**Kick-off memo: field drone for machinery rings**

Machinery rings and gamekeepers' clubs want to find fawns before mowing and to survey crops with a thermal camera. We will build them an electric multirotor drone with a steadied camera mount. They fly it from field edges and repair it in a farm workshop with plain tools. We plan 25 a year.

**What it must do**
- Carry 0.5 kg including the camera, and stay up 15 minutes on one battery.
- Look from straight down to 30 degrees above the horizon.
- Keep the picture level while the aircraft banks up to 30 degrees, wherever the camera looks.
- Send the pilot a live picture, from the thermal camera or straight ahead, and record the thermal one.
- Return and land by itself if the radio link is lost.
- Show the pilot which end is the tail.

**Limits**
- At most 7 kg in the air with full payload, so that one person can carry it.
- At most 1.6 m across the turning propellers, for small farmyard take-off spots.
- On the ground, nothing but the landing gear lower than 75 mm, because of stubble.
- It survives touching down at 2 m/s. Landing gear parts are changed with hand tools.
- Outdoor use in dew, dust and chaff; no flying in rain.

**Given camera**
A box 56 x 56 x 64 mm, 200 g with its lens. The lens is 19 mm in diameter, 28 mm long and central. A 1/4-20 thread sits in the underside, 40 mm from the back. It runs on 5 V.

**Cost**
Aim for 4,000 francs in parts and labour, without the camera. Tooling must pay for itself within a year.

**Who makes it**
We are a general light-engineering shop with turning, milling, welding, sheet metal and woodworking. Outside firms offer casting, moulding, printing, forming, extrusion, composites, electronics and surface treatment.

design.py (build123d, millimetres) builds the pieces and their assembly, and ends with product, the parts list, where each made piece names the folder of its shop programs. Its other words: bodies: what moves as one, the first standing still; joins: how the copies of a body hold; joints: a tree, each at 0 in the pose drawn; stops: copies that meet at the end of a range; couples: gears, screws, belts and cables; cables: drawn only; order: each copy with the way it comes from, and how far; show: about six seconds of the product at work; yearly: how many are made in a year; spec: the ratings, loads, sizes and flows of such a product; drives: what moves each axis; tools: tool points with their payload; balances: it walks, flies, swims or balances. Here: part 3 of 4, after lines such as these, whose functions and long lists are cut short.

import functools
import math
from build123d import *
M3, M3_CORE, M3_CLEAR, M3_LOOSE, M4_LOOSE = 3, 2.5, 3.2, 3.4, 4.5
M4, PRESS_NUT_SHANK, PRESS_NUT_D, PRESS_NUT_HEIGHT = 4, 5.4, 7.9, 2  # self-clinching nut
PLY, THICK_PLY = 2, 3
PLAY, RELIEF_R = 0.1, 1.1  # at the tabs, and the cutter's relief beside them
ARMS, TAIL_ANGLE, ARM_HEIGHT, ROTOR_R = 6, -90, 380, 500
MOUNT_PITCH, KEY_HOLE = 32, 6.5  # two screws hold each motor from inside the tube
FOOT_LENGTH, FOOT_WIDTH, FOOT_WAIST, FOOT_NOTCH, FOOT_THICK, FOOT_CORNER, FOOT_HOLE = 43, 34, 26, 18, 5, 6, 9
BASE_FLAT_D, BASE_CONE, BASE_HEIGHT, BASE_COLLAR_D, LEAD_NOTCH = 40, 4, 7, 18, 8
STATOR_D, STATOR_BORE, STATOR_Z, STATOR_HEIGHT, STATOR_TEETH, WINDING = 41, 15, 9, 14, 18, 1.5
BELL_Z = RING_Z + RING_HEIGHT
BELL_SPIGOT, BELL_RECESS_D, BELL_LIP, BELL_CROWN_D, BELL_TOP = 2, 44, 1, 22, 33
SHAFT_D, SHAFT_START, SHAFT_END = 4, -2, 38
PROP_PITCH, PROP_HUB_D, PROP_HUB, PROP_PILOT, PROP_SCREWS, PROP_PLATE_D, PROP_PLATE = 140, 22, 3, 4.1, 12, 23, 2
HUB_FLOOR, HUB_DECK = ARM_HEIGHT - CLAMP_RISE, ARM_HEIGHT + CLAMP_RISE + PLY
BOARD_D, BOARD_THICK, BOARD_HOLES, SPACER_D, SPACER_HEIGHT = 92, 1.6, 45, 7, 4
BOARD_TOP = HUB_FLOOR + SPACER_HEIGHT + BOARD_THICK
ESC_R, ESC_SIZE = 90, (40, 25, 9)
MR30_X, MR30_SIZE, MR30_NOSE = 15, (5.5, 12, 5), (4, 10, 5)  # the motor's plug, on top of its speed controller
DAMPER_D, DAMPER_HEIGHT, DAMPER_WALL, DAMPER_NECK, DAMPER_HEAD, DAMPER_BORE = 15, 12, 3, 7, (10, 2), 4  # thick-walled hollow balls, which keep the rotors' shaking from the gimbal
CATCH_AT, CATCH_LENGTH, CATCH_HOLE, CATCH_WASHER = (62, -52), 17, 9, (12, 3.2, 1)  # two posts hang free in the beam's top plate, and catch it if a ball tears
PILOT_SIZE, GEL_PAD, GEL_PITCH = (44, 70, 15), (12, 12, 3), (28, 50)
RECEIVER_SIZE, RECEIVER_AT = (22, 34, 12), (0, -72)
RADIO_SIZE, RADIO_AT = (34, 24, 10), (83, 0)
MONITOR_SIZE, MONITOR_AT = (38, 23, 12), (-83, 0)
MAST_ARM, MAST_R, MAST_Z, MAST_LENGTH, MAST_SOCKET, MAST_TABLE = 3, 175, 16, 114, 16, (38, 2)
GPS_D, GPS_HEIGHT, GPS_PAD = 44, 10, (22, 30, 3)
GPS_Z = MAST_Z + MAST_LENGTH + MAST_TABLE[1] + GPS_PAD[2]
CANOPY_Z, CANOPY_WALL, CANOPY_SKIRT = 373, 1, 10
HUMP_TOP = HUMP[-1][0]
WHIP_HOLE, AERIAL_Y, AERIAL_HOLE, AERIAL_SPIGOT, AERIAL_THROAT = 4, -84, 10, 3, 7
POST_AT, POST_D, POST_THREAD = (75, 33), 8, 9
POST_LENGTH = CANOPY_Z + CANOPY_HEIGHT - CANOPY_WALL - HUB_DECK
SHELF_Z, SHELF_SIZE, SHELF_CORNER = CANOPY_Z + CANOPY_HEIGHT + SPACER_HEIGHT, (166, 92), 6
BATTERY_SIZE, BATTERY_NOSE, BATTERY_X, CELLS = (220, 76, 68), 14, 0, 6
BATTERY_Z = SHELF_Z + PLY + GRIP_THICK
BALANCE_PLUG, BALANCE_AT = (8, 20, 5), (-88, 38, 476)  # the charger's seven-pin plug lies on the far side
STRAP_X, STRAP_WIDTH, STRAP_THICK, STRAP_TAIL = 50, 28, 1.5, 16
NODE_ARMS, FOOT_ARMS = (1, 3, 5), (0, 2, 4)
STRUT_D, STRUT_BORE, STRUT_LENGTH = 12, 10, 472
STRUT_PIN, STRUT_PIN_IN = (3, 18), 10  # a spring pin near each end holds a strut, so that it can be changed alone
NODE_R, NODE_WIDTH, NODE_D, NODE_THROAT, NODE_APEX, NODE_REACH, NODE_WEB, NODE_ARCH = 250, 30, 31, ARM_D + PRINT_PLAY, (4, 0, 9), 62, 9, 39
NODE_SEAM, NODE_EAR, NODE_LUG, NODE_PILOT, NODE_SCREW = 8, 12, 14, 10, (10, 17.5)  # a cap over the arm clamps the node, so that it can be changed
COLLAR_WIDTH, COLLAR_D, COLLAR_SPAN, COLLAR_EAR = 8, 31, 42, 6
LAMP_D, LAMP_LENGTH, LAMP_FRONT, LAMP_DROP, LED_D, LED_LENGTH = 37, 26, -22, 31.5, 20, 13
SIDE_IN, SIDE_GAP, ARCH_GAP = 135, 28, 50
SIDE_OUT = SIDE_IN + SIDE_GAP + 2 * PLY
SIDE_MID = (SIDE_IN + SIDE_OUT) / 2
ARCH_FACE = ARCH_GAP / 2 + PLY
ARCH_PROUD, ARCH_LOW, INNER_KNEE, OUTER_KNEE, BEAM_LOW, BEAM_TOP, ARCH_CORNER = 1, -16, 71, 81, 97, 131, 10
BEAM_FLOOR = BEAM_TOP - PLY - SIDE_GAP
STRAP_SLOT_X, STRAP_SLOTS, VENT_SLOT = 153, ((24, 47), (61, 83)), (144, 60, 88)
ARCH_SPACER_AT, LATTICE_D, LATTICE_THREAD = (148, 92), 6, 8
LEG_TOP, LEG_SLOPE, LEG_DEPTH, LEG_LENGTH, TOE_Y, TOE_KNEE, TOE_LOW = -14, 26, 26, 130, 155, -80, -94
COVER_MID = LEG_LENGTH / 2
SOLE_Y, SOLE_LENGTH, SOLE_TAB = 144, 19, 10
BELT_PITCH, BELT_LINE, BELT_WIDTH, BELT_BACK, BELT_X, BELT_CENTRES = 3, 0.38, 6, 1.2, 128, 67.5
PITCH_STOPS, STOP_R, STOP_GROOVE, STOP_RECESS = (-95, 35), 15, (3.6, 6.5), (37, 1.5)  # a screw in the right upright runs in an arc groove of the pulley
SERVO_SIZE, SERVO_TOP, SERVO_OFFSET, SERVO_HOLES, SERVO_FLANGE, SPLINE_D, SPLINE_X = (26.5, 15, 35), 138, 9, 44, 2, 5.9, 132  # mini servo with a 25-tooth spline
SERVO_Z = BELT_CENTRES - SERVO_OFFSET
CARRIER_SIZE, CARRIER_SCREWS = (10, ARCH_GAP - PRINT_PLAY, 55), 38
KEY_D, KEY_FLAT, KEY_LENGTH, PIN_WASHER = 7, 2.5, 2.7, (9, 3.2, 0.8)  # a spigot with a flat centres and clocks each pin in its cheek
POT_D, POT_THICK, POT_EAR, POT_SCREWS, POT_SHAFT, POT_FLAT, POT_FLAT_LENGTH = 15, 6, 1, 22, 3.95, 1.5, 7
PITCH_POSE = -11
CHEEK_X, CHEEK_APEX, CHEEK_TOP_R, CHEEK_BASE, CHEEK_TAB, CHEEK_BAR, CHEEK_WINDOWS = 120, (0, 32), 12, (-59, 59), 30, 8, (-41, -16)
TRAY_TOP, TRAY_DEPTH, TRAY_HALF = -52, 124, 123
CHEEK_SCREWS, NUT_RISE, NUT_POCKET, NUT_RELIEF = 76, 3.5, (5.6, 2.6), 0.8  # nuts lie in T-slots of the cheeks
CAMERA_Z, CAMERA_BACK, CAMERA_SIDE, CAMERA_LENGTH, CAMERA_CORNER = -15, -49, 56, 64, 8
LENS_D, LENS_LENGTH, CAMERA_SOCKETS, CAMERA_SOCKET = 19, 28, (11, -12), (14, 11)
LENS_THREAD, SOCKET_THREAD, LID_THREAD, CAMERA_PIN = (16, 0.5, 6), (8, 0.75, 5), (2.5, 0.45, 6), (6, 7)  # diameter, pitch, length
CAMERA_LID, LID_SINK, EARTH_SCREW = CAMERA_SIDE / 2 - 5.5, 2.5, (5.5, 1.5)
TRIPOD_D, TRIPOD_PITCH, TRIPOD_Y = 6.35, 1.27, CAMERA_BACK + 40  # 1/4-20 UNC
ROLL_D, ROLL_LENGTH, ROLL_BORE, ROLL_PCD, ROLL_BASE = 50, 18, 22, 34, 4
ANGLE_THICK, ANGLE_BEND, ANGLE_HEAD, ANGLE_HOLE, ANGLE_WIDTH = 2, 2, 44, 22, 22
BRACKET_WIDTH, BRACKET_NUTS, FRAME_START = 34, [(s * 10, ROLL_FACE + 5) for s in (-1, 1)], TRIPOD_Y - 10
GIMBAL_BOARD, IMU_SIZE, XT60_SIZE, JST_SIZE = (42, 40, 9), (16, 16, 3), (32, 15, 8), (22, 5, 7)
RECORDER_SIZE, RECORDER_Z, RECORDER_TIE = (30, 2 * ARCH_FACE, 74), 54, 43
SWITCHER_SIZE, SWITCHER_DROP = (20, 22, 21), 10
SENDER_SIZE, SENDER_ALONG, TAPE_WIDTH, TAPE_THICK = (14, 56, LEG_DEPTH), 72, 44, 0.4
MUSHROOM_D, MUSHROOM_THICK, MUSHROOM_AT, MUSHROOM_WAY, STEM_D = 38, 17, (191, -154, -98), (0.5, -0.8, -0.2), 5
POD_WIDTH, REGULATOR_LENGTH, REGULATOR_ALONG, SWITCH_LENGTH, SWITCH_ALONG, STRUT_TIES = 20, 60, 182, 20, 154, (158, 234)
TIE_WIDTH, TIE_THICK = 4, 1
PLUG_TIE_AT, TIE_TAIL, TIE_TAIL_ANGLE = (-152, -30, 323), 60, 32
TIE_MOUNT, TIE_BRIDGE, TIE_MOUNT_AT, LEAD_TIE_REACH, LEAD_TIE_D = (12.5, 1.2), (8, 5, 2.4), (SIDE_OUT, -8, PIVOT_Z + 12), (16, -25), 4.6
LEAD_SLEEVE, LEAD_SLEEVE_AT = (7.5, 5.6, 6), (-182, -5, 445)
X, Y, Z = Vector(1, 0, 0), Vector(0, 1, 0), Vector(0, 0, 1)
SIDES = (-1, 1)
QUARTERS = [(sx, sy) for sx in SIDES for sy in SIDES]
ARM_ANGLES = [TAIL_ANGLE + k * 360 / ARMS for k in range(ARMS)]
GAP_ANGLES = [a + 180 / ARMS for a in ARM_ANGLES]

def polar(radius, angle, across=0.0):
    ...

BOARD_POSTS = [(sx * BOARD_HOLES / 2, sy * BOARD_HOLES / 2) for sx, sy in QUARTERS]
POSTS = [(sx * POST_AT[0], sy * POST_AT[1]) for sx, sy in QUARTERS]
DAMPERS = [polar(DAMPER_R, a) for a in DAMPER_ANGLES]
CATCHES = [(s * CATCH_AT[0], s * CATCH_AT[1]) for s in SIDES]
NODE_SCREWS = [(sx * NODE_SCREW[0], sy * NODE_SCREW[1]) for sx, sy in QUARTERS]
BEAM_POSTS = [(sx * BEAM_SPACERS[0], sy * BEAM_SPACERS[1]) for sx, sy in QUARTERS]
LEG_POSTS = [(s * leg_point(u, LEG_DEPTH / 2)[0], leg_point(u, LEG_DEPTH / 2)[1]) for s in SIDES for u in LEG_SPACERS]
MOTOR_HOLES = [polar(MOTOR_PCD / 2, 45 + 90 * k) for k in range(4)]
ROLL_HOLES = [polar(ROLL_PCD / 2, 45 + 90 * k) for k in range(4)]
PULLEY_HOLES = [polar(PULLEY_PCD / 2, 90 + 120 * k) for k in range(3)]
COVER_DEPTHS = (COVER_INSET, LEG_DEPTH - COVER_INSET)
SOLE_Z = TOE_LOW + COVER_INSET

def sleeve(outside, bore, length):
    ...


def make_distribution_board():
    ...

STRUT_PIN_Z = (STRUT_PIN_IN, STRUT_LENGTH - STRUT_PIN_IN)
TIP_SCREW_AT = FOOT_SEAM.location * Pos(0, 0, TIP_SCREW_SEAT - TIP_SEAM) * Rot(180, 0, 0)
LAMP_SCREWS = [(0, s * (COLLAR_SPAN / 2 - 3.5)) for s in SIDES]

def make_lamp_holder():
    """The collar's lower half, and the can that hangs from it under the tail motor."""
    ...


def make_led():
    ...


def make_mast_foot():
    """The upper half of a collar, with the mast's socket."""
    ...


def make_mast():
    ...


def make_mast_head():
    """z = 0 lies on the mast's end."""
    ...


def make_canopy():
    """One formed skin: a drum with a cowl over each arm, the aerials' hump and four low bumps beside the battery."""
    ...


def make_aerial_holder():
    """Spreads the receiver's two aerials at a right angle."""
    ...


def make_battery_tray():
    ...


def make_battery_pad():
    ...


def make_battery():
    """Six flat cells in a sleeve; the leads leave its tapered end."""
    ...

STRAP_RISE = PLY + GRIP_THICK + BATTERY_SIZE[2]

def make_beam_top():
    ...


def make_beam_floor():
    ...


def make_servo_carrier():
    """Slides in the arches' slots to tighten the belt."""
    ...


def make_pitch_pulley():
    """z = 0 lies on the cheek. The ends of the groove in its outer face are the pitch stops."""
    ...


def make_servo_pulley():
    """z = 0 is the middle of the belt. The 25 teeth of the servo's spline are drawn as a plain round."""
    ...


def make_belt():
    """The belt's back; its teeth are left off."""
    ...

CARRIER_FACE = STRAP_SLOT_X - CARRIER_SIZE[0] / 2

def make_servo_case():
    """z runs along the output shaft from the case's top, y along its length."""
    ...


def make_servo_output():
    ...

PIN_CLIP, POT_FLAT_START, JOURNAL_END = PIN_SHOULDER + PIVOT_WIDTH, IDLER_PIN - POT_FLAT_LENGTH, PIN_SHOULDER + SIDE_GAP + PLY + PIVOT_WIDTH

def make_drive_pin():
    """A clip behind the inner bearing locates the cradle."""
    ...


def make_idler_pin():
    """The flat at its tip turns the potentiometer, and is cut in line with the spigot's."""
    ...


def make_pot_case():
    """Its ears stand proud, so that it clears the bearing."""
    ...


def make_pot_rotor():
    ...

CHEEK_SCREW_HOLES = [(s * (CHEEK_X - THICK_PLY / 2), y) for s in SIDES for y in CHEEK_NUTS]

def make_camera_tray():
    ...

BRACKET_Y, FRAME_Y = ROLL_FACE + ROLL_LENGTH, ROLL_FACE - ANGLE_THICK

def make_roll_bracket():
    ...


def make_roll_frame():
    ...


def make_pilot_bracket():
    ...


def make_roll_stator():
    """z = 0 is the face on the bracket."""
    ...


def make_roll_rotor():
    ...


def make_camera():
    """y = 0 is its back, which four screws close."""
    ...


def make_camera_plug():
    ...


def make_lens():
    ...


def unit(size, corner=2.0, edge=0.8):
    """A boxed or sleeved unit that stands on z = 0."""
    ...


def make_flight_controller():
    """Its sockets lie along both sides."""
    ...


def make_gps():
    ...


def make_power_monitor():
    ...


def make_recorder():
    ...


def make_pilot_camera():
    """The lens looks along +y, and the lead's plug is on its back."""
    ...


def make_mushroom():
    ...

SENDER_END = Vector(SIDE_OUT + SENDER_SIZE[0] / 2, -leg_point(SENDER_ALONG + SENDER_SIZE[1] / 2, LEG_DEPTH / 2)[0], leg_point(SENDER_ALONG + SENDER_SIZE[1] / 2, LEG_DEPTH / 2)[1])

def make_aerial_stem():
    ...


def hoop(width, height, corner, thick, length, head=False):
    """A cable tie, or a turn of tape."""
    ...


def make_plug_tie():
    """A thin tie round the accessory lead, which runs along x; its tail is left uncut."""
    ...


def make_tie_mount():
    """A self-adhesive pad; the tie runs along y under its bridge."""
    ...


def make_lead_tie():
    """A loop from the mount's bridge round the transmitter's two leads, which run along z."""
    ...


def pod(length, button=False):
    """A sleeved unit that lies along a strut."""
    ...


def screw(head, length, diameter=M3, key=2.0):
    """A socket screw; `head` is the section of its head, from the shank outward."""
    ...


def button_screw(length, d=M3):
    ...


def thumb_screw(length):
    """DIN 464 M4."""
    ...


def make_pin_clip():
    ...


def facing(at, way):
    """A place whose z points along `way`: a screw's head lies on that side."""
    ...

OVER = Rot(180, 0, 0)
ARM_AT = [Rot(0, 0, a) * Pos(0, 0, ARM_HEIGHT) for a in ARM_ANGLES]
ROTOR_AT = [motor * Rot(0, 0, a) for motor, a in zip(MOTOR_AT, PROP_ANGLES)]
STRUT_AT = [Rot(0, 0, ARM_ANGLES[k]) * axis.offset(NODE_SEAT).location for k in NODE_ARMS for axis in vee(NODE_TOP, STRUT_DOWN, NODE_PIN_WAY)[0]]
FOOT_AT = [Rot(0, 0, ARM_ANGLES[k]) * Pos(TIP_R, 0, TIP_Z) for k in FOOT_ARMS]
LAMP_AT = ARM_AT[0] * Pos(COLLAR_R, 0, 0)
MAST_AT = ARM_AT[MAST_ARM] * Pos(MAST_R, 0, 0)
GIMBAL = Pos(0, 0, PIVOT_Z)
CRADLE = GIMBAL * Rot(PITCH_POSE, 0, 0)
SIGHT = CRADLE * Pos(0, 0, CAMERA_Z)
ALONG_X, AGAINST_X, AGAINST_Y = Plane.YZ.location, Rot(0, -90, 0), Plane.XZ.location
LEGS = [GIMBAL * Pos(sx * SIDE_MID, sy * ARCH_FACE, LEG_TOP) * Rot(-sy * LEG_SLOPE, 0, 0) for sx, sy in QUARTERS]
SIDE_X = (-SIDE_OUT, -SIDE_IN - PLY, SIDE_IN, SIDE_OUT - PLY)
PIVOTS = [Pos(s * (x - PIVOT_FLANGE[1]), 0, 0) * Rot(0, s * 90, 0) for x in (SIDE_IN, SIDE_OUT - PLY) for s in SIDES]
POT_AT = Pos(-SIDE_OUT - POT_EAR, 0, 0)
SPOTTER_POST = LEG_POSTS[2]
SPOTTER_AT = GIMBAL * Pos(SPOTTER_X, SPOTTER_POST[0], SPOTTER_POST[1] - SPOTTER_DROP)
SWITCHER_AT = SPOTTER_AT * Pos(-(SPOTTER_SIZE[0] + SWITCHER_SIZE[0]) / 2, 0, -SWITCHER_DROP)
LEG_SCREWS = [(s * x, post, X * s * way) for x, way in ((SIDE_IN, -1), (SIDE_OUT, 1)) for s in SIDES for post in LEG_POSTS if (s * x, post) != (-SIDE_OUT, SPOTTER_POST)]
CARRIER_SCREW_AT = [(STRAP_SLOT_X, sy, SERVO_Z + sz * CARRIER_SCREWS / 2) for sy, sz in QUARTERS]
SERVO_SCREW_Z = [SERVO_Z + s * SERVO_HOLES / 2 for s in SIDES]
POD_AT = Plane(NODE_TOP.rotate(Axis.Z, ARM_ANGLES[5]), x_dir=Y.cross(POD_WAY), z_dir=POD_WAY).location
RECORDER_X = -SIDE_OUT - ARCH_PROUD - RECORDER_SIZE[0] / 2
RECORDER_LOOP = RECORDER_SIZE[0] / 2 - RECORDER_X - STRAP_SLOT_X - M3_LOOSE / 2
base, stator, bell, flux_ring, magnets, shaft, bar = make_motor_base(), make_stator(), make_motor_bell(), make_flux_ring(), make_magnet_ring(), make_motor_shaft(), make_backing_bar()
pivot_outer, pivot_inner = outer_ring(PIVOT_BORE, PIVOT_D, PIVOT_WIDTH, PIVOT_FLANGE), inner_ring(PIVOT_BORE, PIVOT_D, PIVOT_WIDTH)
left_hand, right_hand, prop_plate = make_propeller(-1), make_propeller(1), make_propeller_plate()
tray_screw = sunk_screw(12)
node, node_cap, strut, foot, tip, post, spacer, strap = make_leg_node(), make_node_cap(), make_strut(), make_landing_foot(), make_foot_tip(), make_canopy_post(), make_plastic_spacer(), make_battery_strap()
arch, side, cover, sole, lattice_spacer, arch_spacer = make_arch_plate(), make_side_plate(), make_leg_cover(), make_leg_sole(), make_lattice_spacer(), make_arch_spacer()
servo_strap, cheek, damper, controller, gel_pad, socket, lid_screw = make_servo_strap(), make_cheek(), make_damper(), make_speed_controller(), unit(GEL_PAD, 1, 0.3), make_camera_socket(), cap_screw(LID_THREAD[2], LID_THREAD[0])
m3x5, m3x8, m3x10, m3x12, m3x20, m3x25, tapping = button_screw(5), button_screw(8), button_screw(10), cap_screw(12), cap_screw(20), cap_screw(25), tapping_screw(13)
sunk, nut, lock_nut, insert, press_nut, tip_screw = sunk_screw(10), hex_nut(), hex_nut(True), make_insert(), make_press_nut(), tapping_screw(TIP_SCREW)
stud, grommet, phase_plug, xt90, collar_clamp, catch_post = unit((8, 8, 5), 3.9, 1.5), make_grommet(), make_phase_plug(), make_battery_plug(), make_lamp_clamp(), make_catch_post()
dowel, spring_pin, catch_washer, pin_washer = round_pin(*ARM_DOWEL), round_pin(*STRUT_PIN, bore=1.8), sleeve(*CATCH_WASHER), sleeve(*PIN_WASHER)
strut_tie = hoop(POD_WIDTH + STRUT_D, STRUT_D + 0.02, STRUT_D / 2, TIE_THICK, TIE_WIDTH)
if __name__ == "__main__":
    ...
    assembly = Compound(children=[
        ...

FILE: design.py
        *[at * Pos(0, 0, STATOR_Z) * magnets for at in ROTOR_AT],  # Rotor magnets
        *[at * Pos(0, 0, SHAFT_START) * shaft for at in ROTOR_AT],  # Motor shaft
        *[at * Pos(0, 0, BELL_TOP) * right_hand for at in ROTOR_AT[0::2]],  # Propeller CCW
        *[at * Pos(0, 0, BELL_TOP) * left_hand for at in ROTOR_AT[1::2]],  # Propeller CW
        *[at * Pos(0, 0, BELL_TOP + PROP_HUB) * prop_plate for at in ROTOR_AT],  # Hub washer plate
        *[at * Pos(s * PROP_SCREWS / 2, 0, BELL_TOP + PROP_HUB + PROP_PLATE) * m3x10 for at in ROTOR_AT for s in SIDES],  # Bell screw, thread lock

        *[ARM_AT[k] * Pos(NODE_R, 0, 0) * node for k in NODE_ARMS],  # Leg node
        *[ARM_AT[k] * Pos(NODE_R, 0, 0) * node_cap for k in NODE_ARMS],  # Node cap
        *[ARM_AT[k] * Pos(NODE_R + x, y, NODE_EAR) * tapping for k in NODE_ARMS for x, y in NODE_SCREWS],  # Node screw
        *[at * strut for at in STRUT_AT],  # Strut
        *[at * Pos(-STRUT_PIN[1] / 2, 0, z) * ALONG_X * spring_pin for at in STRUT_AT for z in STRUT_PIN_Z],  # Strut pin
        FOOT_AT[0] * foot,  # Red foot-1
        *[at * foot for at in FOOT_AT[1:]],  # Blue foot
        FOOT_AT[0] * tip,  # Red foot tip-1
        *[at * tip for at in FOOT_AT[1:]],  # Blue foot tip
        *[at * TIP_SCREW_AT * tip_screw for at in FOOT_AT],  # Tip screw
        LAMP_AT * make_lamp_holder(),  # Lamp holder-1
        LAMP_AT * collar_clamp,  # Lamp clamp-1
        LAMP_AT * Pos(LAMP_FRONT, 0, -LAMP_DROP) * ALONG_X * make_led(),  # Tail lamp-1
        *[LAMP_AT * Pos(x, y, COLLAR_EAR) * tapping for x, y in LAMP_SCREWS],  # Lamp screw
        MAST_AT * make_mast_foot(),  # Mast foot-1
        MAST_AT * OVER * collar_clamp,  # Mast clamp-1
        *[MAST_AT * Pos(x, y, -COLLAR_EAR) * OVER * tapping for x, y in LAMP_SCREWS],  # Mast screw
        MAST_AT * Pos(0, 0, MAST_Z) * make_mast(),  # Mast-1
        MAST_AT * Pos(0, 0, MAST_Z + MAST_LENGTH) * make_mast_head(),  # Mast head-1
        MAST_AT * Pos(0, 0, GPS_Z - GPS_PAD[2]) * unit(GPS_PAD, 2, 0.3),  # Compass pad-1
        MAST_AT * Pos(0, 0, GPS_Z) * make_gps(),  # Navigation unit-1

        Pos(0, 0, BOARD_TOP - BOARD_THICK) * make_distribution_board(),  # Distribution board-1
        *[Pos(x, y, HUB_FLOOR) * spacer for x, y in BOARD_POSTS],  # Board spacer
        *[Pos(x, y, BOARD_TOP) * m3x12 for x, y in BOARD_POSTS],  # Board screw
        *[Pos(x, y, HUB_FLOOR - PLY) * OVER * lock_nut for x, y in BOARD_POSTS],  # Board nut
        *[Rot(0, 0, a) * Pos(ESC_R, 0, HUB_FLOOR) * controller for a in GAP_ANGLES],  # Speed controller
        *[Rot(0, 0, a) * Pos(ESC_R + MR30_X, 0, HUB_FLOOR + ESC_SIZE[2]) * phase_plug for a in GAP_ANGLES],  # Phase plug
        *[Pos(sx * GEL_PITCH[0] / 2, sy * GEL_PITCH[1] / 2, HUB_DECK) * gel_pad for sx, sy in QUARTERS],  # Gel pad
        Pos(0, 0, HUB_DECK + GEL_PAD[2]) * make_flight_controller(),  # Flight controller-1
        Pos(*RECEIVER_AT, HUB_DECK) * unit(RECEIVER_SIZE),  # Radio receiver-1
        Pos(*RADIO_AT, HUB_DECK) * unit(RADIO_SIZE),  # Telemetry radio-1
        Pos(*MONITOR_AT, HUB_DECK) * make_power_monitor(),  # Power monitor-1
        Pos(MONITOR_AT[0] - MONITOR_SIZE[0] / 2, 0, HUB_DECK + MONITOR_SIZE[2] / 2) * xt90,  # Battery plug-1
        Pos(MONITOR_AT[0] + MONITOR_SIZE[0] / 2, 0, HUB_DECK + MONITOR_SIZE[2] / 2) * Rot(0, 0, 180) * xt90,  # Board plug-1

        Pos(0, 0, CANOPY_Z) * make_canopy(),  # Canopy-1
        Pos(0, AERIAL_Y, CANOPY_Z + HUMP_TOP) * make_aerial_holder(),  # Aerial holder-1
        *[Pos(x, y, HUB_DECK) * post for x, y in POSTS],  # Canopy post
        *[Pos(x, y, HUB_DECK - PLY) * OVER * m3x8 for x, y in POSTS],  # Post screw
        *[Pos(x, y, SHELF_Z - SPACER_HEIGHT) * spacer for x, y in POSTS],  # Tray spacer
        Pos(0, 0, SHELF_Z) * make_battery_tray(),  # Battery tray-1
        *[Pos(x, y, SHELF_Z + PLY) * tray_screw for x, y in POSTS],  # Tray screw
        Pos(0, 0, SHELF_Z + PLY) * make_battery_pad(),  # Battery pad-1
        Pos(BATTERY_X, 0, BATTERY_Z) * make_battery(),  # Battery-1
        Pos(BALANCE_AT) * Rot(-90, 0, 0) * unit(BALANCE_PLUG, 0.5, 0.3),  # Balance plug-1
        Pos(LEAD_SLEEVE_AT) * Pos(0, 0, -LEAD_SLEEVE[2] / 2) * sleeve(*LEAD_SLEEVE),  # Lead sleeve-1
        *[Pos(s * STRAP_X, 0, SHELF_Z + STRAP_RISE / 2) * strap for s in SIDES],  # Battery strap

        *[GIMBAL * Pos(x, y, BEAM_TOP + DAMPER_HEIGHT / 2) * damper for x, y in DAMPERS],  # Damper
        *[Pos(x, y, HUB_FLOOR - PLY - CATCH_LENGTH) * catch_post for x, y in CATCHES],  # Catch post
        *[Pos(x, y, HUB_FLOOR - PLY - CATCH_LENGTH) * OVER * catch_washer for x, y in CATCHES],  # Catch washer
        *[facing((x, y, z), way) * m3x8 for z, way in ((HUB_FLOOR, Z), (HUB_FLOOR - PLY - CATCH_LENGTH - CATCH_WASHER[2], -Z)) for x, y in CATCHES],  # Catch screw, thread lock
        *[GIMBAL * Pos(0, y, 0) * AGAINST_Y * arch for y in (-ARCH_GAP / 2, ARCH_FACE)],  # Arch plate
        *[GIMBAL * Pos(x, 0, 0) * ALONG_X * side for x in SIDE_X],  # Side plate
        *[leg * Pos(0, sy * COVER_MID, -down) * cover for leg, (_, sy) in zip(LEGS, QUARTERS) for down in COVER_DEPTHS],  # Leg cover
        *[GIMBAL * Pos(sx * SIDE_MID, sy * SOLE_Y, SOLE_Z) * sole for sx, sy in QUARTERS],  # Leg sole
        *[GIMBAL * Pos(-SIDE_MID + s * 9, -SOLE_Y, SOLE_Z - PLY / 2) * OVER * stud for s in SIDES],  # Toe bumper
        *[GIMBAL * Pos(s * SIDE_MID - SIDE_GAP / 2, y, z) * ALONG_X * lattice_spacer for s in SIDES for y, z in LEG_POSTS],  # Lattice spacer
        *[GIMBAL * Pos(x, y, BEAM_FLOOR) * lattice_spacer for x, y in BEAM_POSTS],  # Lattice spacer
        *[GIMBAL * facing((x, *post), way) * m3x8 for x, post, way in LEG_SCREWS],  # Leg screw
        GIMBAL * Pos(0, 0, BEAM_TOP - PLY) * make_beam_top(),  # Beam top plate-1
        GIMBAL * Pos(0, 0, BEAM_FLOOR - PLY) * make_beam_floor(),  # Beam floor plate-1
        *[GIMBAL * facing((x, y, z), way) * m3x8 for z, way in ((BEAM_FLOOR - PLY, -Z), (BEAM_TOP, Z)) for x, y in BEAM_POSTS],  # Beam screw
        *[GIMBAL * Pos(s * ARCH_SPACER_AT[0], ARCH_GAP / 2, ARCH_SPACER_AT[1]) * AGAINST_Y * arch_spacer for s in SIDES],  # Arch spacer
        *[GIMBAL * facing((sx * ARCH_SPACER_AT[0], sy * ARCH_FACE, ARCH_SPACER_AT[1]), Y * sy) * m3x8 for sy, sx in QUARTERS],  # Arch screw
        GIMBAL * Pos(0, 0, BEAM_FLOOR) * unit(GIMBAL_BOARD),  # Gimbal controller-1

        GIMBAL * Pos(STRAP_SLOT_X, 0, SERVO_Z) * make_servo_carrier(),  # Servo carrier-1
        *[GIMBAL * facing((x, sy * CARRIER_SIZE[1] / 2, z), Y * sy) * insert for x, sy, z in CARRIER_SCREW_AT],  # Insert
        *[GIMBAL * facing((CARRIER_FACE, 0, z), -X) * insert for z in SERVO_SCREW_Z],  # Insert
        *[GIMBAL * Pos(STRAP_SLOT_X, y, SERVO_Z) * AGAINST_Y * servo_strap for y in (-ARCH_FACE, ARCH_FACE + PLY)],  # Carrier clamp bar
        *[GIMBAL * facing((x, sy * (ARCH_FACE + PLY), z), Y * sy) * m3x10 for x, sy, z in CARRIER_SCREW_AT],  # Carrier screw
        GIMBAL * Pos(SERVO_TOP, 0, BELT_CENTRES) * ALONG_X * make_servo_case(),  # Pitch servo case-1
        GIMBAL * Pos(SPLINE_X, 0, BELT_CENTRES) * ALONG_X * make_servo_output(),  # Pitch servo output-1
        *[GIMBAL * facing((CARRIER_FACE - SERVO_FLANGE, 0, z), -X) * m3x8 for z in SERVO_SCREW_Z],  # Servo screw
        GIMBAL * Pos(BELT_X, 0, BELT_CENTRES) * ALONG_X * make_servo_pulley(),  # Servo pulley-1
        GIMBAL * facing((BELT_X, 0, BELT_CENTRES), -X) * m3x8,  # Spline screw-1
        GIMBAL * Pos(BELT_X, 0, 0) * ALONG_X * make_belt(),  # Pitch belt-1
        *[GIMBAL * at * pivot_outer for at in PIVOTS],  # Pivot bearing outer ring
        *[CRADLE * at * pivot_inner for at in PIVOTS],  # Pivot bearing inner ring
        GIMBAL * POT_AT * Rot(90, 0, 0) * Rot(0, -90, 0) * make_pot_case(),  # Pitch potentiometer case-1
        CRADLE * POT_AT * AGAINST_X * make_pot_rotor(),  # Pitch potentiometer rotor-1
        *[GIMBAL * facing((PLY - SIDE_OUT, s * POT_SCREWS / 2, 0), X) * m3x8 for s in SIDES],  # Potentiometer screw
        GIMBAL * facing((SIDE_IN + PLY, 0, -STOP_R), X) * m3x10,  # Stop screw, thread lock-1
        GIMBAL * facing((SIDE_IN, 0, -STOP_R), -X) * nut,  # Stop nut-1

        CRADLE * Pos(-CHEEK_X, 0, 0) * AGAINST_X * make_idler_pin(),  # Idler pin-1
        CRADLE * Pos(CHEEK_X, 0, 0) * Rot(0, 90, 0) * make_drive_pin(),  # Drive pin-1
        CRADLE * Pos(CHEEK_X + PIN_CLIP, 0, 0) * ALONG_X * make_pin_clip(),  # Pin clip-1
        CRADLE * Pos(CHEEK_X, 0, 0) * ALONG_X * make_pitch_pulley(),  # Pitch pulley-1
        *[CRADLE * facing((CHEEK_X, y, z), -X) * insert for y, z in PULLEY_HOLES],  # Insert
        *[CRADLE * facing((CHEEK_X - THICK_PLY, y, z), -X) * m3x8 for y, z in PULLEY_HOLES],  # Pulley screw
        *[CRADLE * facing((s * (CHEEK_X - THICK_PLY), 0, 0), X * -s) * pin_washer for s in SIDES],  # Pin washer
        *[CRADLE * facing((s * (CHEEK_X - THICK_PLY - PIN_WASHER[2]), 0, 0), X * -s) * m3x8 for s in SIDES],  # Pin screw, thread lock
        *[CRADLE * Pos(x, 0, 0) * ALONG_X * cheek for x in (-CHEEK_X, CHEEK_X - THICK_PLY)],  # Cheek
        CRADLE * Pos(0, 0, TRAY_TOP - THICK_PLY) * make_camera_tray(),  # Camera tray-1

        *[CRADLE * Pos(x, y, TRAY_TOP + NUT_RISE) * nut for x, y in CHEEK_SCREW_HOLES],  # Cheek nut
        *[CRADLE * Pos(x, y, TRAY_TOP - THICK_PLY) * OVER * m3x10 for x, y in CHEEK_SCREW_HOLES],  # Cheek screw

        SIGHT * Pos(0, BRACKET_Y, 0) * make_roll_bracket(),  # Roll bracket-1
        *[CRADLE * Pos(x, y, TRAY_TOP + ANGLE_THICK) * press_nut for x, y in BRACKET_NUTS],  # Bracket nut
        *[CRADLE * Pos(x, y, TRAY_TOP - THICK_PLY) * OVER * sleeve(9, 4.3, 0.8) for x, y in BRACKET_NUTS],  # Bracket washer
        CRADLE * Pos(*BRACKET_NUTS[0], TRAY_TOP - THICK_PLY - 0.8) * OVER * thumb_screw(8),  # Thumb screw-1
        CRADLE * Pos(*BRACKET_NUTS[1], TRAY_TOP - THICK_PLY - 0.8) * OVER * button_screw(8, 4),  # Bracket screw-1
        SIGHT * Pos(0, BRACKET_Y, 0) * AGAINST_Y * make_roll_stator(),  # Roll motor stator-1
        SIGHT * Pos(0, BRACKET_Y, 0) * AGAINST_Y * make_roll_rotor(),  # Roll motor rotor-1
        *[SIGHT * facing((x, at, z), way) * m3x5 for at, way in ((BRACKET_Y + ANGLE_THICK, Y), (FRAME_Y, -Y)) for x, z in ROLL_HOLES],  # Roll screw, thread lock
        SIGHT * Pos(0, FRAME_Y, 0) * make_roll_frame(),  # Roll frame-1
        SIGHT * Pos(0, CAMERA_BACK, 0) * make_camera(),  # Camera-1
        SIGHT * facing((0, CAMERA_BACK + CAMERA_LENGTH, 0), Y) * make_lens(),  # Camera lens-1
        *[SIGHT * Pos(s * CAMERA_SOCKETS[0], CAMERA_BACK, CAMERA_SOCKETS[1]) * AGAINST_Y * socket for s in SIDES],  # Camera socket
        SIGHT * Pos(-CAMERA_SOCKETS[0], CAMERA_BACK - CAMERA_SOCKET[1], CAMERA_SOCKETS[1]) * AGAINST_Y * make_camera_plug(),  # Camera plug-1
        *[SIGHT * Pos(sx * CAMERA_LID, CAMERA_BACK + LID_SINK, sz * CAMERA_LID) * AGAINST_Y * lid_screw for sx, sz in QUARTERS],  # Camera lid screw
        SIGHT * Pos(0, TRIPOD_Y, -CAMERA_SIDE / 2 - ANGLE_THICK) * OVER * screw([(TRIPOD_D / 2, 0), (5.5, 0), (5.5, 1.5), (4.5, 2.5)], 8, TRIPOD_D, key=4),  # Camera screw-1
        SIGHT * Pos(0, FRAME_Y - 14, CAMERA_SIDE / 2) * unit(IMU_SIZE, 1, 0.5),  # Inertial sensor-1

        GIMBAL * Pos(-50, -56.5, BEAM_TOP) * unit(XT60_SIZE, 2, 1.5),  # Gimbal plug-1
        GIMBAL * Pos(-132, -ARCH_FACE, 101) * AGAINST_Y * Rot(0, 0, -20) * unit((JST_SIZE[0], JST_SIZE[2], JST_SIZE[1]), 1, 0.6),  # Accessory plug-1
        Pos(PLUG_TIE_AT) * make_plug_tie(),  # Plug tie-1
        Pos(TIE_MOUNT_AT) * Rot(0, 90, 0) * make_tie_mount(),  # Tie mount-1
        Pos(TIE_MOUNT_AT) * make_lead_tie(),  # Lead tie-1
        GIMBAL * Pos(RECORDER_X, 0, RECORDER_Z - RECORDER_SIZE[2] / 2) * make_recorder(),  # Video recorder-1
        GIMBAL * Pos(RECORDER_X + 7, -RECORDER_SIZE[1] / 2, 22) * AGAINST_Y * unit((11, 34, 9), 3, 2),  # Recorder plug-1
        GIMBAL * Pos(RECORDER_X + (RECORDER_LOOP - RECORDER_SIZE[0]) / 2, 0, RECORDER_TIE) * hoop(RECORDER_LOOP, 2 * ARCH_FACE, 0.1, TIE_THICK, TIE_WIDTH, True),  # Recorder tie-1
        GIMBAL * Pos(-SIDE_OUT - ANGLE_THICK, *SPOTTER_POST) * Rot(0, 0, -90) * make_pilot_bracket(),  # Pilot camera bracket-1
        GIMBAL * facing((-SIDE_OUT - ANGLE_THICK, *SPOTTER_POST), -X) * m3x10,  # Pilot bracket screw-1
        SPOTTER_AT * make_pilot_camera(),  # Pilot camera-1
        SWITCHER_AT * unit(SWITCHER_SIZE),  # Video switcher-1
        LEGS[2] * Pos(SIDE_OUT - SIDE_MID + SENDER_SIZE[0] / 2, -SENDER_ALONG, -LEG_DEPTH) * unit(SENDER_SIZE),  # Video transmitter-1
        LEGS[2] * Pos(SENDER_SIZE[0] / 2, -SENDER_ALONG, -LEG_DEPTH / 2) * AGAINST_Y * hoop(SIDE_OUT - SIDE_IN + SENDER_SIZE[0], LEG_DEPTH, 0.05, TAPE_THICK, TAPE_WIDTH),  # Transmitter tape-1
        GIMBAL * Pos(SENDER_END) * make_aerial_stem(),  # Aerial stem-1
        GIMBAL * facing(MUSHROOM_AT, MUSHROOM_WAY) * make_mushroom(),  # Mushroom aerial-1
        POD_AT * Pos((STRUT_D + POD_WIDTH) / 2, 0, REGULATOR_ALONG) * pod(REGULATOR_LENGTH),  # Payload regulator-1
        POD_AT * Pos((STRUT_D + POD_WIDTH) / 2, 0, SWITCH_ALONG) * pod(SWITCH_LENGTH, True),  # Arming switch-1
        *[POD_AT * Pos(POD_WIDTH / 2, 0, z) * strut_tie for z in STRUT_TIES],  # Strut tie
    ])


# ---------------------------------------------------------------- the product

def made(folder, material, finish, **more):
    return {"folder": folder, "material": material, "finish": finish, **more}


def bought(name, grams=None, finish=None, material=None, **more):
    return {"bought": name, **{key: value for key, value in dict(grams=grams, finish=finish, material=material, **more).items() if value is not None}}


def tapped(start, end, d=M3, pitch=0.5, male=False):
    return {"male": male, "d": d, "pitch": pitch, "from": list(start), "to": list(end)}


def spigot_thread(d, pitch, length):
    return [tapped((0, 0, 0), (0, 0, -length), d, pitch, True)]


def post_threads(length, thread):
    return [tapped((0, 0, 0), (0, 0, thread)), tapped((0, 0, length), (0, 0, length - thread))]


def copies(name, first, last=None):
    return [f"{name}-{k}" for k in range(first, (last or first) + 1)]


def share(name, k, each=1):
    """The copies that belong to arm, leg or side number k, from 0."""
    return copies(name, k * each + 1, (k + 1) * each)


def put(names, way=None, travel=20, **more):
    names = [names] if isinstance(names, str) else names
    return {"put": names, **({"from": list(way), "travel": travel} if way is not None else {}), **more}


def group(name, *steps):
    return {"group": name, "steps": list(steps)}


def lead(d, finish, *points, at=Pos(), body="frame"):
    """A cable through points; a point on another body is (body, place, point)."""
    stops = [p if isinstance(p[0], str) else (body, at, p) for p in points]
    spots = [(place * Pos(Vector(p))).position for _, place, p in stops]
    runs = [b - a for a, b in zip(spots, spots[1:])]
    ways = [runs[0], *(a.normalized() * b.length + b.normalized() * a.length for a, b in zip(runs, runs[1:])), runs[-1]]
    return {"d": d, "finish": finish, "through": [[stop[0], [round(v, 2) for v in spot], [round(v, 3) for v in way.normalized()]] for stop, spot, way in zip(stops, spots, ways)]}


def twin(d, side, *points):
    """A supply's red and black core side by side; at the start the red one lies toward -`side`."""
    stops = []
    for body, spot, way in lead(d, None, *points)["through"]:
        side = (side - Vector(way) * side.dot(Vector(way))).normalized()
        stops.append((body, Vector(spot), side * (d + PLAY) / 2))
    return [lead(d, finish, *[(body, Pos(), spot + step * s) for body, spot, step in stops]) for s, finish in zip(SIDES, (RED_WIRE, BLACK_WIRE))]


ALUMINIUM, LAMINATE, NYLON = "aluminium 6061-T6", "phenolic laminate", "PA12"
BLACK, RED, BLUE, WHITE, GREY = "#1c1c1e plastic", "#d8251a plastic", "#3f42b5 plastic", "#f1f1ef plastic", "#8a8a8c plastic"
YELLOW, GREEN, CARBON, BRIGHT = "#c9841c paint", "#47704c paint", "#262626 paint", "aluminium"
BLACK_WIRE, RED_WIRE, YELLOW_WIRE = "black rubber", "#b81d16 rubber", "#e0b030 rubber"
PIVOT_BEARING = "flanged ball bearing MF95ZZ 5x9x3"
MOTOR = "brushless outrunner motor 4114, 320 rpm/V, 24 V 450 W, balanced, with leads"
BATTERY = "lithium polymer flight battery 6S 22.2 V 16 Ah 25C with balance lead"
SERVO = "digital mini servo 35x15x27, 6 V, 0.45 N m, full turn, external potentiometer input"
POT = "hollow-shaft rotary potentiometer 10k, 4 mm D bore"
ROLL_MOTOR = "hollow-shaft brushless gimbal motor 50x18, 22 mm bore, 12 V, 0.2 N m, with magnetic encoder"
CAMERA = "thermal camera 56x56x64, USB 5 V 2.5 W, with lens and lead"
RECORDER = "video recorder 5 V 3 W with USB plug"
SENDER = "5.8 GHz video transmitter 12 V 2 W with mushroom aerial"
ROTORS = [f"rotor {k + 1}" for k in range(ARMS)]
OUTWARD = [Vector(*polar(1, a)) for a in ARM_ANGLES]
CRADLE_Y, CRADLE_Z = Y.rotate(Axis.X, PITCH_POSE), Z.rotate(Axis.X, PITCH_POSE)
PROPELLERS = [f"Propeller {'CW' if k % 2 else 'CCW'}-{k // 2 + 1}" for k in range(ARMS)]
END_CAPS = ["Red end cap-1", *copies("Blue end cap", 1, ARMS - 1)]
FEET = {0: "Red foot-1", 2: "Blue foot-1", 4: "Blue foot-2"}
TIPS = {k: name.replace("-", " tip-") for k, name in FEET.items()}
STRUT_FEET = [FEET[(k + s) % ARMS] for k in NODE_ARMS for s in SIDES]
STRUT_WAYS = [Plane(at).z_dir for at in STRUT_AT]
CAMERA_PARTS = ["Camera-1", "Camera lens-1", "Camera plug-1", *copies("Camera socket", 1, 2), *copies("Camera lid screw", 1, 4)]
MOTOR_FIXED, MOTOR_TURNING = ("Motor base", "Motor stator"), ("Motor bell", "Flux ring", "Rotor magnets", "Motor shaft")

pieces = {
    "Lower hub plate": made("lower_hub_plate", LAMINATE, CARBON),
    "Upper hub plate": made("upper_hub_plate", LAMINATE, CARBON),
    "Clamp base": made("clamp_base", ALUMINIUM, CARBON),
    "Clamp cap": made("clamp_cap", ALUMINIUM, CARBON),
    "Arm tube": made("arm_tube", "carbon fibre", CARBON),
    "Red end cap": made("end_cap", NYLON, RED),
    "Blue end cap": made("end_cap", NYLON, BLUE),
    "Backing bar": made("backing_bar", ALUMINIUM, BRIGHT),
    "Motor saddle": made("motor_saddle", ALUMINIUM, CARBON),
    "Motor foot": made("motor_foot", ALUMINIUM, BRIGHT, threads=[tapped((s * MOUNT_PITCH / 2, 0, 0), (s * MOUNT_PITCH / 2, 0, FOOT_THICK)) for s in SIDES]),
    "Hub washer plate": made("hub_washer_plate", ALUMINIUM, BRIGHT),
    "Leg node": made("leg_node", NYLON, BLUE),
    "Node cap": made("node_cap", NYLON, BLUE),
    "Strut": made("strut", "aluminium 7075-T6", CARBON),
    "Red foot": made("landing_foot", NYLON, RED),
    "Blue foot": made("landing_foot", NYLON, BLUE),
    "Red foot tip": made("foot_tip", NYLON, RED),
    "Blue foot tip": made("foot_tip", NYLON, BLUE),
    "Lamp holder": made("lamp_holder", NYLON, RED),
    "Lamp clamp": made("lamp_clamp", NYLON, RED),
    "Mast clamp": made("lamp_clamp", NYLON, BLACK),
    "Mast foot": made("mast_foot", NYLON, BLACK),
    "Mast": made("mast", ALUMINIUM, CARBON),
    "Mast head": made("mast_head", NYLON, BLACK),
    "Distribution board": made("distribution_board", "FR4", "green"),
    "Board spacer": made("plastic_spacer", "acetal (POM)", BLACK),
    "Tray spacer": made("plastic_spacer", "acetal (POM)", BLACK),
    "Canopy": made("canopy", "ASA", WHITE),
    "Aerial holder": made("aerial_holder", NYLON, "#e2dccb plastic"),
    "Canopy post": made("canopy_post", ALUMINIUM, BRIGHT, threads=post_threads(POST_LENGTH, POST_THREAD)),
    "Catch post": made("catch_post", ALUMINIUM, BRIGHT, threads=post_threads(CATCH_LENGTH, CATCH_LENGTH / 2)),
    "Battery tray": made("battery_tray", LAMINATE, CARBON),
    "Battery pad": made("battery_pad", "rubber EPDM", "black rubber"),
    "Arch plate": made("arch_plate", LAMINATE, YELLOW),
    "Side plate": made("side_plate", LAMINATE, GREEN),
    "Leg cover": made("leg_cover", LAMINATE, YELLOW),
    "Leg sole": made("leg_sole", LAMINATE, YELLOW),
    "Lattice spacer": made("lattice_spacer", ALUMINIUM, BRIGHT, threads=post_threads(SIDE_GAP, LATTICE_THREAD)),
    "Arch spacer": made("arch_spacer", ALUMINIUM, BRIGHT, threads=post_threads(ARCH_GAP, LATTICE_THREAD)),
    "Beam top plate": made("beam_top", LAMINATE, CARBON),
    "Beam floor plate": made("beam_floor", LAMINATE, GREEN),
    "Servo carrier": made("servo_carrier", NYLON, BLACK),
    "Carrier clamp bar": made("carrier_clamp_bar", LAMINATE, CARBON),
    "Idler pin": made("idler_pin", "stainless steel 303", "steel"),
    "Drive pin": made("drive_pin", "stainless steel 303", "steel"),
    "Pitch pulley": made("pitch_pulley", NYLON, BLACK),
    "Cheek": made("cheek", LAMINATE, YELLOW),
    "Camera tray": made("camera_tray", LAMINATE, YELLOW),
    "Roll bracket": made("roll_bracket", "aluminium 5052-H32", CARBON),
    "Roll frame": made("roll_frame", "aluminium 5052-H32", BRIGHT),
    "Pilot camera bracket": made("pilot_camera_bracket", "aluminium 5052-H32", CARBON),

    "Motor base": bought(MOTOR, 27, BRIGHT, "aluminium", threads=[tapped((x, y, 0), (x, y, BASE_HEIGHT)) for x, y in MOTOR_HOLES]),
    "Motor stator": bought(MOTOR, 68, "copper", "steel"),
    "Motor bell": bought(MOTOR, 17, BRIGHT, "aluminium", threads=[tapped((s * PROP_SCREWS / 2, 0, BELL_TOP), (s * PROP_SCREWS / 2, 0, BELL_Z)) for s in SIDES]),
    "Flux ring": bought(MOTOR, 32, "#1c1c1e paint", "steel"),
    "Rotor magnets": bought(MOTOR, 24, "nickel", "steel"),
    "Motor shaft": bought(MOTOR, 4, "steel", "steel"),
    "Propeller CCW": bought("carbon propeller 15x5.5 inch CCW", 21, "#2b2927 plastic", "carbon fibre"),
    "Propeller CW": bought("carbon propeller 15x5.5 inch CW", 21, "#2b2927 plastic", "carbon fibre"),
    "Speed controller": bought("brushless speed controller 40 A, 6S, sensorless, with MR30 socket", 22, BLACK),
    "Phase plug": bought("MR30 three-pole plug", 1, "#e0b030 plastic"),
    "Arm grommet": bought("open rubber grommet for a 23 mm bore", 1.5, "black rubber", "rubber"),
    "Flight controller": bought("flight controller 5 V 2 W with gyroscopes, accelerometers and barometer", 38, BLACK),
    "Gel pad": bought("self-adhesive damping foam pad 12x12x3", 0.2, GREY, "foam"),
    "Compass pad": bought("self-adhesive foam pad 22x30x3", 0.3, GREY, "foam"),
    "Navigation unit": bought("GNSS receiver with compass, 5 V 0.3 W", 18, BLACK),
    "Radio receiver": bought("2.4 GHz radio receiver 5 V 0.5 W with two wire aerials", 12, BLACK),
    "Telemetry radio": bought("868 MHz telemetry radio 5 V 0.5 W with whip aerial", 12, BLACK),
    "Power monitor": bought("power monitor 6S 120 A with an XT90 socket at each end", 24, BLACK),
    "Battery plug": bought("XT90-S anti-spark plug", 9, "#e0b030 plastic"),
    "Board plug": bought("XT90 plug", 8, "#e0b030 plastic"),
    "Battery": bought(BATTERY, 2240, "#6f6b6e plastic"),
    "Balance plug": bought(BATTERY, 0.6, WHITE),
    "Lead sleeve": bought("heat-shrink sleeve 8 mm", 0.1, "black rubber", "rubber"),
    "Battery strap": bought("hook-and-loop battery strap 28 mm", 10, "#b3191b fabric", "fabric"),
    "Tail lamp": bought("red LED lamp module 12 V 1 W with 20 mm lens", 5, "#c98a78 plastic"),
    "Arming switch": bought("arming push switch with lamp, 5 V", 5, BLACK),
    "Damper": bought("thick-walled hollow silicone damping ball 15x12 for 600 g, 4 N/mm, snap-in", 1.8, "black rubber", "silicone"),
    "Catch washer": bought("large washer 3.2x12x1", 0.8, "steel", "stainless steel"),
    "Pin washer": bought("large washer ISO 7093 M3", 0.3, "steel", "stainless steel"),
    "Strut pin": bought("coiled spring pin ISO 8750 3x18", 0.6, "blackened steel", "spring steel"),
    "Gimbal controller": bought("two-axis gimbal controller 12 V, 1.5 A motor driver and 6 V 3 A servo output", 14, BLACK),
    "Inertial sensor": bought("inertial sensor board 3.3 V", 1.5, BLACK),
    "Pitch servo case": bought(SERVO, 28, BLACK),
    "Pitch servo output": bought(SERVO, 2, "steel", threads=[tapped((0, 0, 0), (0, 0, 6))]),
    "Servo pulley": bought("HTD 3M pulley, 15 teeth, for a 25-tooth servo spline", 3, BRIGHT, "aluminium"),
    "Pitch belt": bought("toothed belt HTD 228-3M-6, 3 mm pitch", 3, "#6b6450 rubber", "rubber"),
    "Pivot bearing outer ring": bought(PIVOT_BEARING, 0.6, "steel", "steel"),
    "Pivot bearing inner ring": bought(PIVOT_BEARING, 0.3, "steel", "steel"),
    "Pitch potentiometer case": bought(POT, 2, BLACK, threads=[tapped((s * POT_SCREWS / 2, 0, -POT_EAR), (s * POT_SCREWS / 2, 0, POT_THICK)) for s in SIDES]),
    "Pitch potentiometer rotor": bought(POT, 0.3, WHITE),
    "Roll motor stator": bought(ROLL_MOTOR, 50, CARBON, threads=[tapped((x, y, 0), (x, y, 5)) for x, y in ROLL_HOLES]),
    "Roll motor rotor": bought(ROLL_MOTOR, 35, CARBON, threads=[tapped((x, y, ROLL_LENGTH), (x, y, ROLL_LENGTH - ROLL_BASE)) for x, y in ROLL_HOLES]),
    "Camera": bought(CAMERA, 165, "#dcdcda paint", "aluminium", threads=[
        tapped((0, TRIPOD_Y - CAMERA_BACK, -CAMERA_SIDE / 2), (0, TRIPOD_Y - CAMERA_BACK, 7 - CAMERA_SIDE / 2), TRIPOD_D, TRIPOD_PITCH),
        tapped((0, CAMERA_LENGTH, 0), (0, CAMERA_LENGTH - LENS_THREAD[2] - 1, 0), *LENS_THREAD[:2]),
        *[tapped((s * CAMERA_SOCKETS[0], 0, CAMERA_SOCKETS[1]), (s * CAMERA_SOCKETS[0], SOCKET_THREAD[2] + 1, CAMERA_SOCKETS[1]), *SOCKET_THREAD[:2]) for s in SIDES],
        *[tapped((sx * CAMERA_LID, LID_SINK, sz * CAMERA_LID), (sx * CAMERA_LID, LID_SINK + LID_THREAD[2] + 1, sz * CAMERA_LID), *LID_THREAD[:2]) for sx, sz in QUARTERS]]),
    "Camera lens": bought(CAMERA, 20, BLACK, threads=spigot_thread(*LENS_THREAD)),
    "Camera socket": bought(CAMERA, 5, "brass", threads=spigot_thread(*SOCKET_THREAD)),
    "Camera plug": bought(CAMERA, 3, BLACK),
    "Camera lid screw": bought(CAMERA, 0.3, "steel", threads=spigot_thread(*LID_THREAD)),
    "Gimbal plug": bought("XT60 plug and socket", 7, "#e0a820 plastic"),
    "Accessory plug": bought("JST RCY plug and socket", 1, RED),
    "Video recorder": bought(RECORDER, 55, "#d9d6d2 plastic"),
    "Recorder plug": bought(RECORDER, 4, BLACK),
    "Pilot camera": bought("pilot's video camera 5 V 1 W", 14, "#3a3a3a plastic"),
    "Video switcher": bought("two-way video switcher 5 V with a pulse input", 6, "#e3dbd6 plastic"),
    "Video transmitter": bought(SENDER, 18, GREY),
    "Aerial stem": bought(SENDER, 4, RED),
    "Mushroom aerial": bought(SENDER, 7, "#2e2a28 plastic"),
    "Payload regulator": bought("step-down regulator 12 V to 5 V 3 A in a clear sleeve", 12, "#b4b7b0 plastic"),
    "Transmitter tape": bought("cloth tape 44 mm", 2, "#8f8f8f fabric", "fabric"),
    "Recorder tie": bought("cable tie 4 mm", 1, BLACK, "PA6", flexible=True),
    "Strut tie": bought("cable tie 4 mm", 0.5, BLACK, "PA6", flexible=True),
    "Plug tie": bought("cable tie 4 mm", 0.3, BLACK, "PA6", flexible=True),
    "Tie mount": bought("self-adhesive cable tie mount 12.5 mm", 0.3, WHITE, "PA6"),
    "Lead tie": bought("cable tie 4 mm", 0.4, WHITE, "PA6", flexible=True),
    "Toe bumper": bought("self-adhesive bumper 8x5", 0.3, "#e0a030 rubber", "rubber"),
    "Thumb screw": bought("knurled thumb screw DIN 464 M4x8", 8, "steel", "stainless steel", threads=spigot_thread(M4, 0.7, 8)),
    "Camera screw": bought("low-head camera screw 1/4-20 UNC x 8", 3, "steel", "stainless steel", threads=spigot_thread(TRIPOD_D, TRIPOD_PITCH, 8)),
    # Machine screws that get neither thread lock nor a locking nut are bought with a nylon patch; the mount screws take 1 N m
    **{name: bought(standard) for standard, names in {
        "ISO4762 M3x25": ["Mount screw, thread lock"],
        "ISO4762 M3x20": ["Clamp screw, thread lock"],
        "TAPPING 2.9x25": ["Tip screw"],
        "TAPPING 2.9x13": ["Lamp screw", "Mast screw", "Node screw"],
        "ISO4762 M3x12": ["Board screw"],
        "ISO10642 M3x12": ["Tray screw"],
        "ISO7380 M3x10": ["Bell screw, thread lock", "Carrier screw", "Cheek screw", "Stop screw, thread lock", "Pilot bracket screw"],
        "ISO7380 M3x8": ["Hub screw, thread lock", "Deck screw, thread lock", "Post screw", "Catch screw, thread lock", "Leg screw", "Beam screw", "Arch screw", "Servo screw", "Spline screw", "Potentiometer screw",
                         "Pulley screw", "Pin screw, thread lock"],
        "ISO7380 M3x5": ["Roll screw, thread lock"],
        "ISO7380 M4x8": ["Bracket screw"],
        "ISO10642 M3x10": ["Motor screw, thread lock"],
        "ISO2338 3x6": ["Arm dowel"],
        "ISO4032 M3": ["Stop nut", "Cheek nut"],
        "ISO10511 M3": ["Board nut"],
        "ISO7089 M4": ["Bracket washer"],
        "CLINCH M4": ["Bracket nut"],
        "INSERT M3x5": ["Insert"],
        "DIN6799 4": ["Pin clip"],
    }.items() for name in names},
}

bodies = {
    "frame": ["Lower hub plate-1"],  # with the gimbal's arch, which sways a little on its four rubber mounts
    **{rotor: [PROPELLERS[k], *share("Bell screw, thread lock", k, 2), *[f"{name}-{k + 1}" for name in (*MOTOR_TURNING, "Hub washer plate")]] for k, rotor in enumerate(ROTORS)},
    "cradle": ["Camera tray-1", "Idler pin-1", "Drive pin-1", "Pin clip-1", "Pitch pulley-1", "Pitch potentiometer rotor-1", "Roll bracket-1", "Roll motor stator-1", "Thumb screw-1", "Bracket screw-1",
               *copies("Cheek", 1, 2), *copies("Pivot bearing inner ring", 1, 4), *copies("Insert", 7, 9), *copies("Pulley screw", 1, 3), *copies("Pin washer", 1, 2), *copies("Pin screw, thread lock", 1, 2), *copies("Cheek nut", 1, 4),
               *copies("Cheek screw", 1, 4), *copies("Bracket nut", 1, 2), *copies("Bracket washer", 1, 2), *copies("Roll screw, thread lock", 1, 4)],
    "camera": [*CAMERA_PARTS, "Roll motor rotor-1", "Roll frame-1", "Camera screw-1", "Inertial sensor-1", *copies("Roll screw, thread lock", 5, 8)],
    "servo output": ["Pitch servo output-1", "Servo pulley-1", "Spline screw-1"],
}

joins = [
    *[[half, f"Arm tube-{k + 1}", "clamp"] for k in range(ARMS) for half in share("Clamp base", k, 2) + share("Clamp cap", k, 2)],
    *[[f"Arm dowel-{k}", f"Clamp base-{k}", "press"] for k in range(1, 2 * ARMS + 1)],
    *[[name, f"Backing bar-{k + 1}", "glue"] for k, name in enumerate(END_CAPS)],
    *[[f"Arm grommet-{k}", f"Arm tube-{k}", "press"] for k in range(1, ARMS + 1)],
    *[[f"Phase plug-{k}", f"Speed controller-{k}", "press"] for k in range(1, ARMS + 1)],  # held by its contacts' springs
    *[[f"{name}-{n + 1}", f"Arm tube-{k + 1}", "clamp"] for n, k in enumerate(NODE_ARMS) for name in ("Leg node", "Node cap")],
    *[[pin, other, "press"] for n, foot_name in enumerate(STRUT_FEET) for pin, socket_name in zip(share("Strut pin", n, 2), (f"Leg node-{n // 2 + 1}", foot_name)) for other in (f"Strut-{n + 1}", socket_name)],
    *[[name, f"Arm tube-{MAST_ARM + 1}", "clamp"] for name in ("Mast foot-1", "Mast clamp-1")],
    *[[name, other, "glue"] for name, other in (("Mast-1", "Mast foot-1"), ("Mast head-1", "Mast-1"), ("Compass pad-1", "Mast head-1"))],
    ["Lamp holder-1", "Arm tube-1", "clamp"], ["Lamp clamp-1", "Arm tube-1", "clamp"], ["Tail lamp-1", "Lamp holder-1", "glue"],
    *[[name, "Lower hub plate-1", "glue"] for name in copies("Speed controller", 1, ARMS)],  # double-sided foam tape, which peels off
    *[[name, "Upper hub plate-1", "glue"] for name in [*copies("Gel pad", 1, 4), "Radio receiver-1", "Telemetry radio-1", "Power monitor-1"]],  # self-adhesive pads and foam tape
    *[[name, "Flight controller-1", "glue"] for name in copies("Gel pad", 1, 4)],
    ["Navigation unit-1", "Compass pad-1", "glue"], ["Aerial holder-1", "Canopy-1", "glue"], ["Battery pad-1", "Battery tray-1", "glue"],
    *[[name, "Power monitor-1", "press"] for name in ("Battery plug-1", "Board plug-1")],  # held by their contacts' springs, and pulled by hand
    *[[name, other, "snap"] for name in copies("Damper", 1, 4) for other in ("Lower hub plate-1", "Beam top plate-1")],
    *[[name, other, "tie"] for name in copies("Battery strap", 1, 2) for other in ("Battery-1", "Battery tray-1")],  # pulled tight and closed by hook and loop
    *[[name, other, "glue"] for name in copies("Side plate", 1, 4) for other in copies("Arch plate", 1, 2)],
    *[[name, "Leg sole-1", "glue"] for name in copies("Toe bumper", 1, 2)],
    *[[name, "Servo carrier-1" if k < 6 else "Pitch pulley-1", "press"] for k, name in enumerate(copies("Insert", 1, 9))],  # knurled, and melted in with an iron
    *[[name, "Roll bracket-1", "press"] for name in copies("Bracket nut", 1, 2)],
    *[[f"Pivot bearing outer ring-{k + 1}", f"Side plate-{plate}", "press"] for k, plate in enumerate((2, 3, 1, 4))],
    *[[name, other, "glue"] for name, other in (("Gimbal controller-1", "Beam floor plate-1"), ("Inertial sensor-1", "Camera-1"), ("Gimbal plug-1", "Beam top plate-1"), ("Accessory plug-1", "Arch plate-1"),
                                                ("Pilot camera-1", "Pilot camera bracket-1"), ("Video switcher-1", "Pilot camera-1"))],  # double-sided foam tape, which peels off
    ["Recorder tie-1", "Video recorder-1", "tie"], ["Recorder tie-1", "Arch plate-1", "tie"],
    ["Tie mount-1", "Side plate-4", "glue"], ["Lead tie-1", "Tie mount-1", "tie"],
    ["Transmitter tape-1", "Video transmitter-1", "glue"], ["Transmitter tape-1", "Side plate-3", "glue"],
    *[[tie, other, "tie"] for tie, name in zip(copies("Strut tie", 1, 2), ("Arming switch-1", "Payload regulator-1")) for other in (name, "Strut-6")],
]


def arm_steps(k):
    """Mounts motor number k on its arm: its plug goes through the open tube, and its leads are laid into the cap's slit."""
    n = k + 1
    return [
        group(f"motor {n}", put([f"{name}-{n}" for name in MOTOR_FIXED + MOTOR_TURNING]), put(f"Motor foot-{n}", -Z, 10), put(share("Motor screw, thread lock", k, 4), -Z, 15)),
        group(f"cap {n}", put(f"Backing bar-{n}"), put(END_CAPS[k], OUTWARD[k], 10)),
        *[group(f"clamp base {j}", put(f"Clamp base-{j}"), put(f"Arm dowel-{j}", Z, 10)) for j in (2 * k + 1, 2 * k + 2)],
        group(f"arm {n}", put(f"Arm tube-{n}"), *[put(f"Leg node-{NODE_ARMS.index(k) + 1}", -Z, 40), put(f"Node cap-{NODE_ARMS.index(k) + 1}", Z), put(share("Node screw", NODE_ARMS.index(k), 4), Z, 20)] if k in NODE_ARMS else [], put(f"@cap {n}", OUTWARD[k], 60), put(f"Motor saddle-{n}", Z, 10),
              put(f"@motor {n}", Z, 15), put(share("Mount screw, thread lock", k, 2), -Z, 35),
              *[put(f"@clamp base {j}", -Z) for j in (2 * k + 1, 2 * k + 2)], put(share("Clamp cap", k, 2), Z), put(share("Clamp screw, thread lock", k, 4), -Z, 25), put(f"Arm grommet-{n}", -OUTWARD[k], 10)),
    ]


def pivot_bearing(n):
    return [f"Pivot bearing {ring} ring-{n}" for ring in ("outer", "inner")]


def upright_steps(k):
    """Builds upright number k on the far arch, from the inside outward. The pin lines the outer plate up while its glue sets."""
    out = X * SIDES[k]
    return [
        put(f"Side plate-{k + 2}", -Y, 200), put(pivot_bearing(k + 1), -out, 10), put(("Idler pin-1", "Drive pin-1")[k], -out, 60),
        *[put("Pin clip-1", -Y, 40), put("Stop screw, thread lock-1", out, 15), put("Stop nut-1", -out, 10), put("@servo", out, 45)] * k,
        put(share("Lattice spacer", k, 4), out, 35), put(share("Leg screw", k, 4), -out, 12), put(share("Leg cover", k, 4), out, 35), put(share("Leg sole", k, 2), out, 35),
        put(f"@outer plate {k + 1}", out, 15), put(copies("Leg screw", 9 + 3 * k, 11 + 4 * k), out, 12),
    ]


order = [
    *[step for k in range(ARMS) for step in arm_steps(k)],
    group("deck", put("Upper hub plate-1"), put(copies("Canopy post", 1, 4), Z), put(copies("Post screw", 1, 4), -Z), put(copies("Gel pad", 1, 4), Z), put("Flight controller-1", Z),
          put(["Radio receiver-1", "Telemetry radio-1", "Power monitor-1"], Z)),
    group("servo", put("Servo carrier-1"), put(copies("Insert", 1, 2), -Y, 10), put(copies("Insert", 3, 4), Y, 10), put(copies("Insert", 5, 6), -X, 10), put(["Pitch servo case-1", "Pitch servo output-1"], -X, 30),
          put(copies("Servo screw", 1, 2), -X, 20)),
    group("pulley", put("Pitch pulley-1"), put(copies("Insert", 7, 9), -X, 10)),
    group("outer plate 1", put("Side plate-1"), put(pivot_bearing(3), X, 10), put(["Pitch potentiometer case-1", "Pitch potentiometer rotor-1"], -X, 10), put(copies("Potentiometer screw", 1, 2), X, 12)),
    group("outer plate 2", put("Side plate-4"), put(pivot_bearing(4), -X, 10)),
    group("roll bracket", put("Roll bracket-1"), put(copies("Bracket nut", 1, 2), CRADLE_Z, 8)),
    group("camera head", put(["Roll motor stator-1", "Roll motor rotor-1"]), put("Roll frame-1", -CRADLE_Y, 25), put(copies("Roll screw, thread lock", 5, 8), -CRADLE_Y, 12), put(CAMERA_PARTS, -CRADLE_Y, 40),
          put("Camera screw-1", -CRADLE_Z, 12), put("Inertial sensor-1", CRADLE_Z, 10), put("@roll bracket", CRADLE_Y, 85), put(copies("Roll screw, thread lock", 1, 4), CRADLE_Y, 12)),
    group("beam floor", put("Beam floor plate-1"), put(copies("Lattice spacer", 9, 12), Z), put(copies("Beam screw", 1, 4), -Z, 12), put("Gimbal controller-1", Z)),
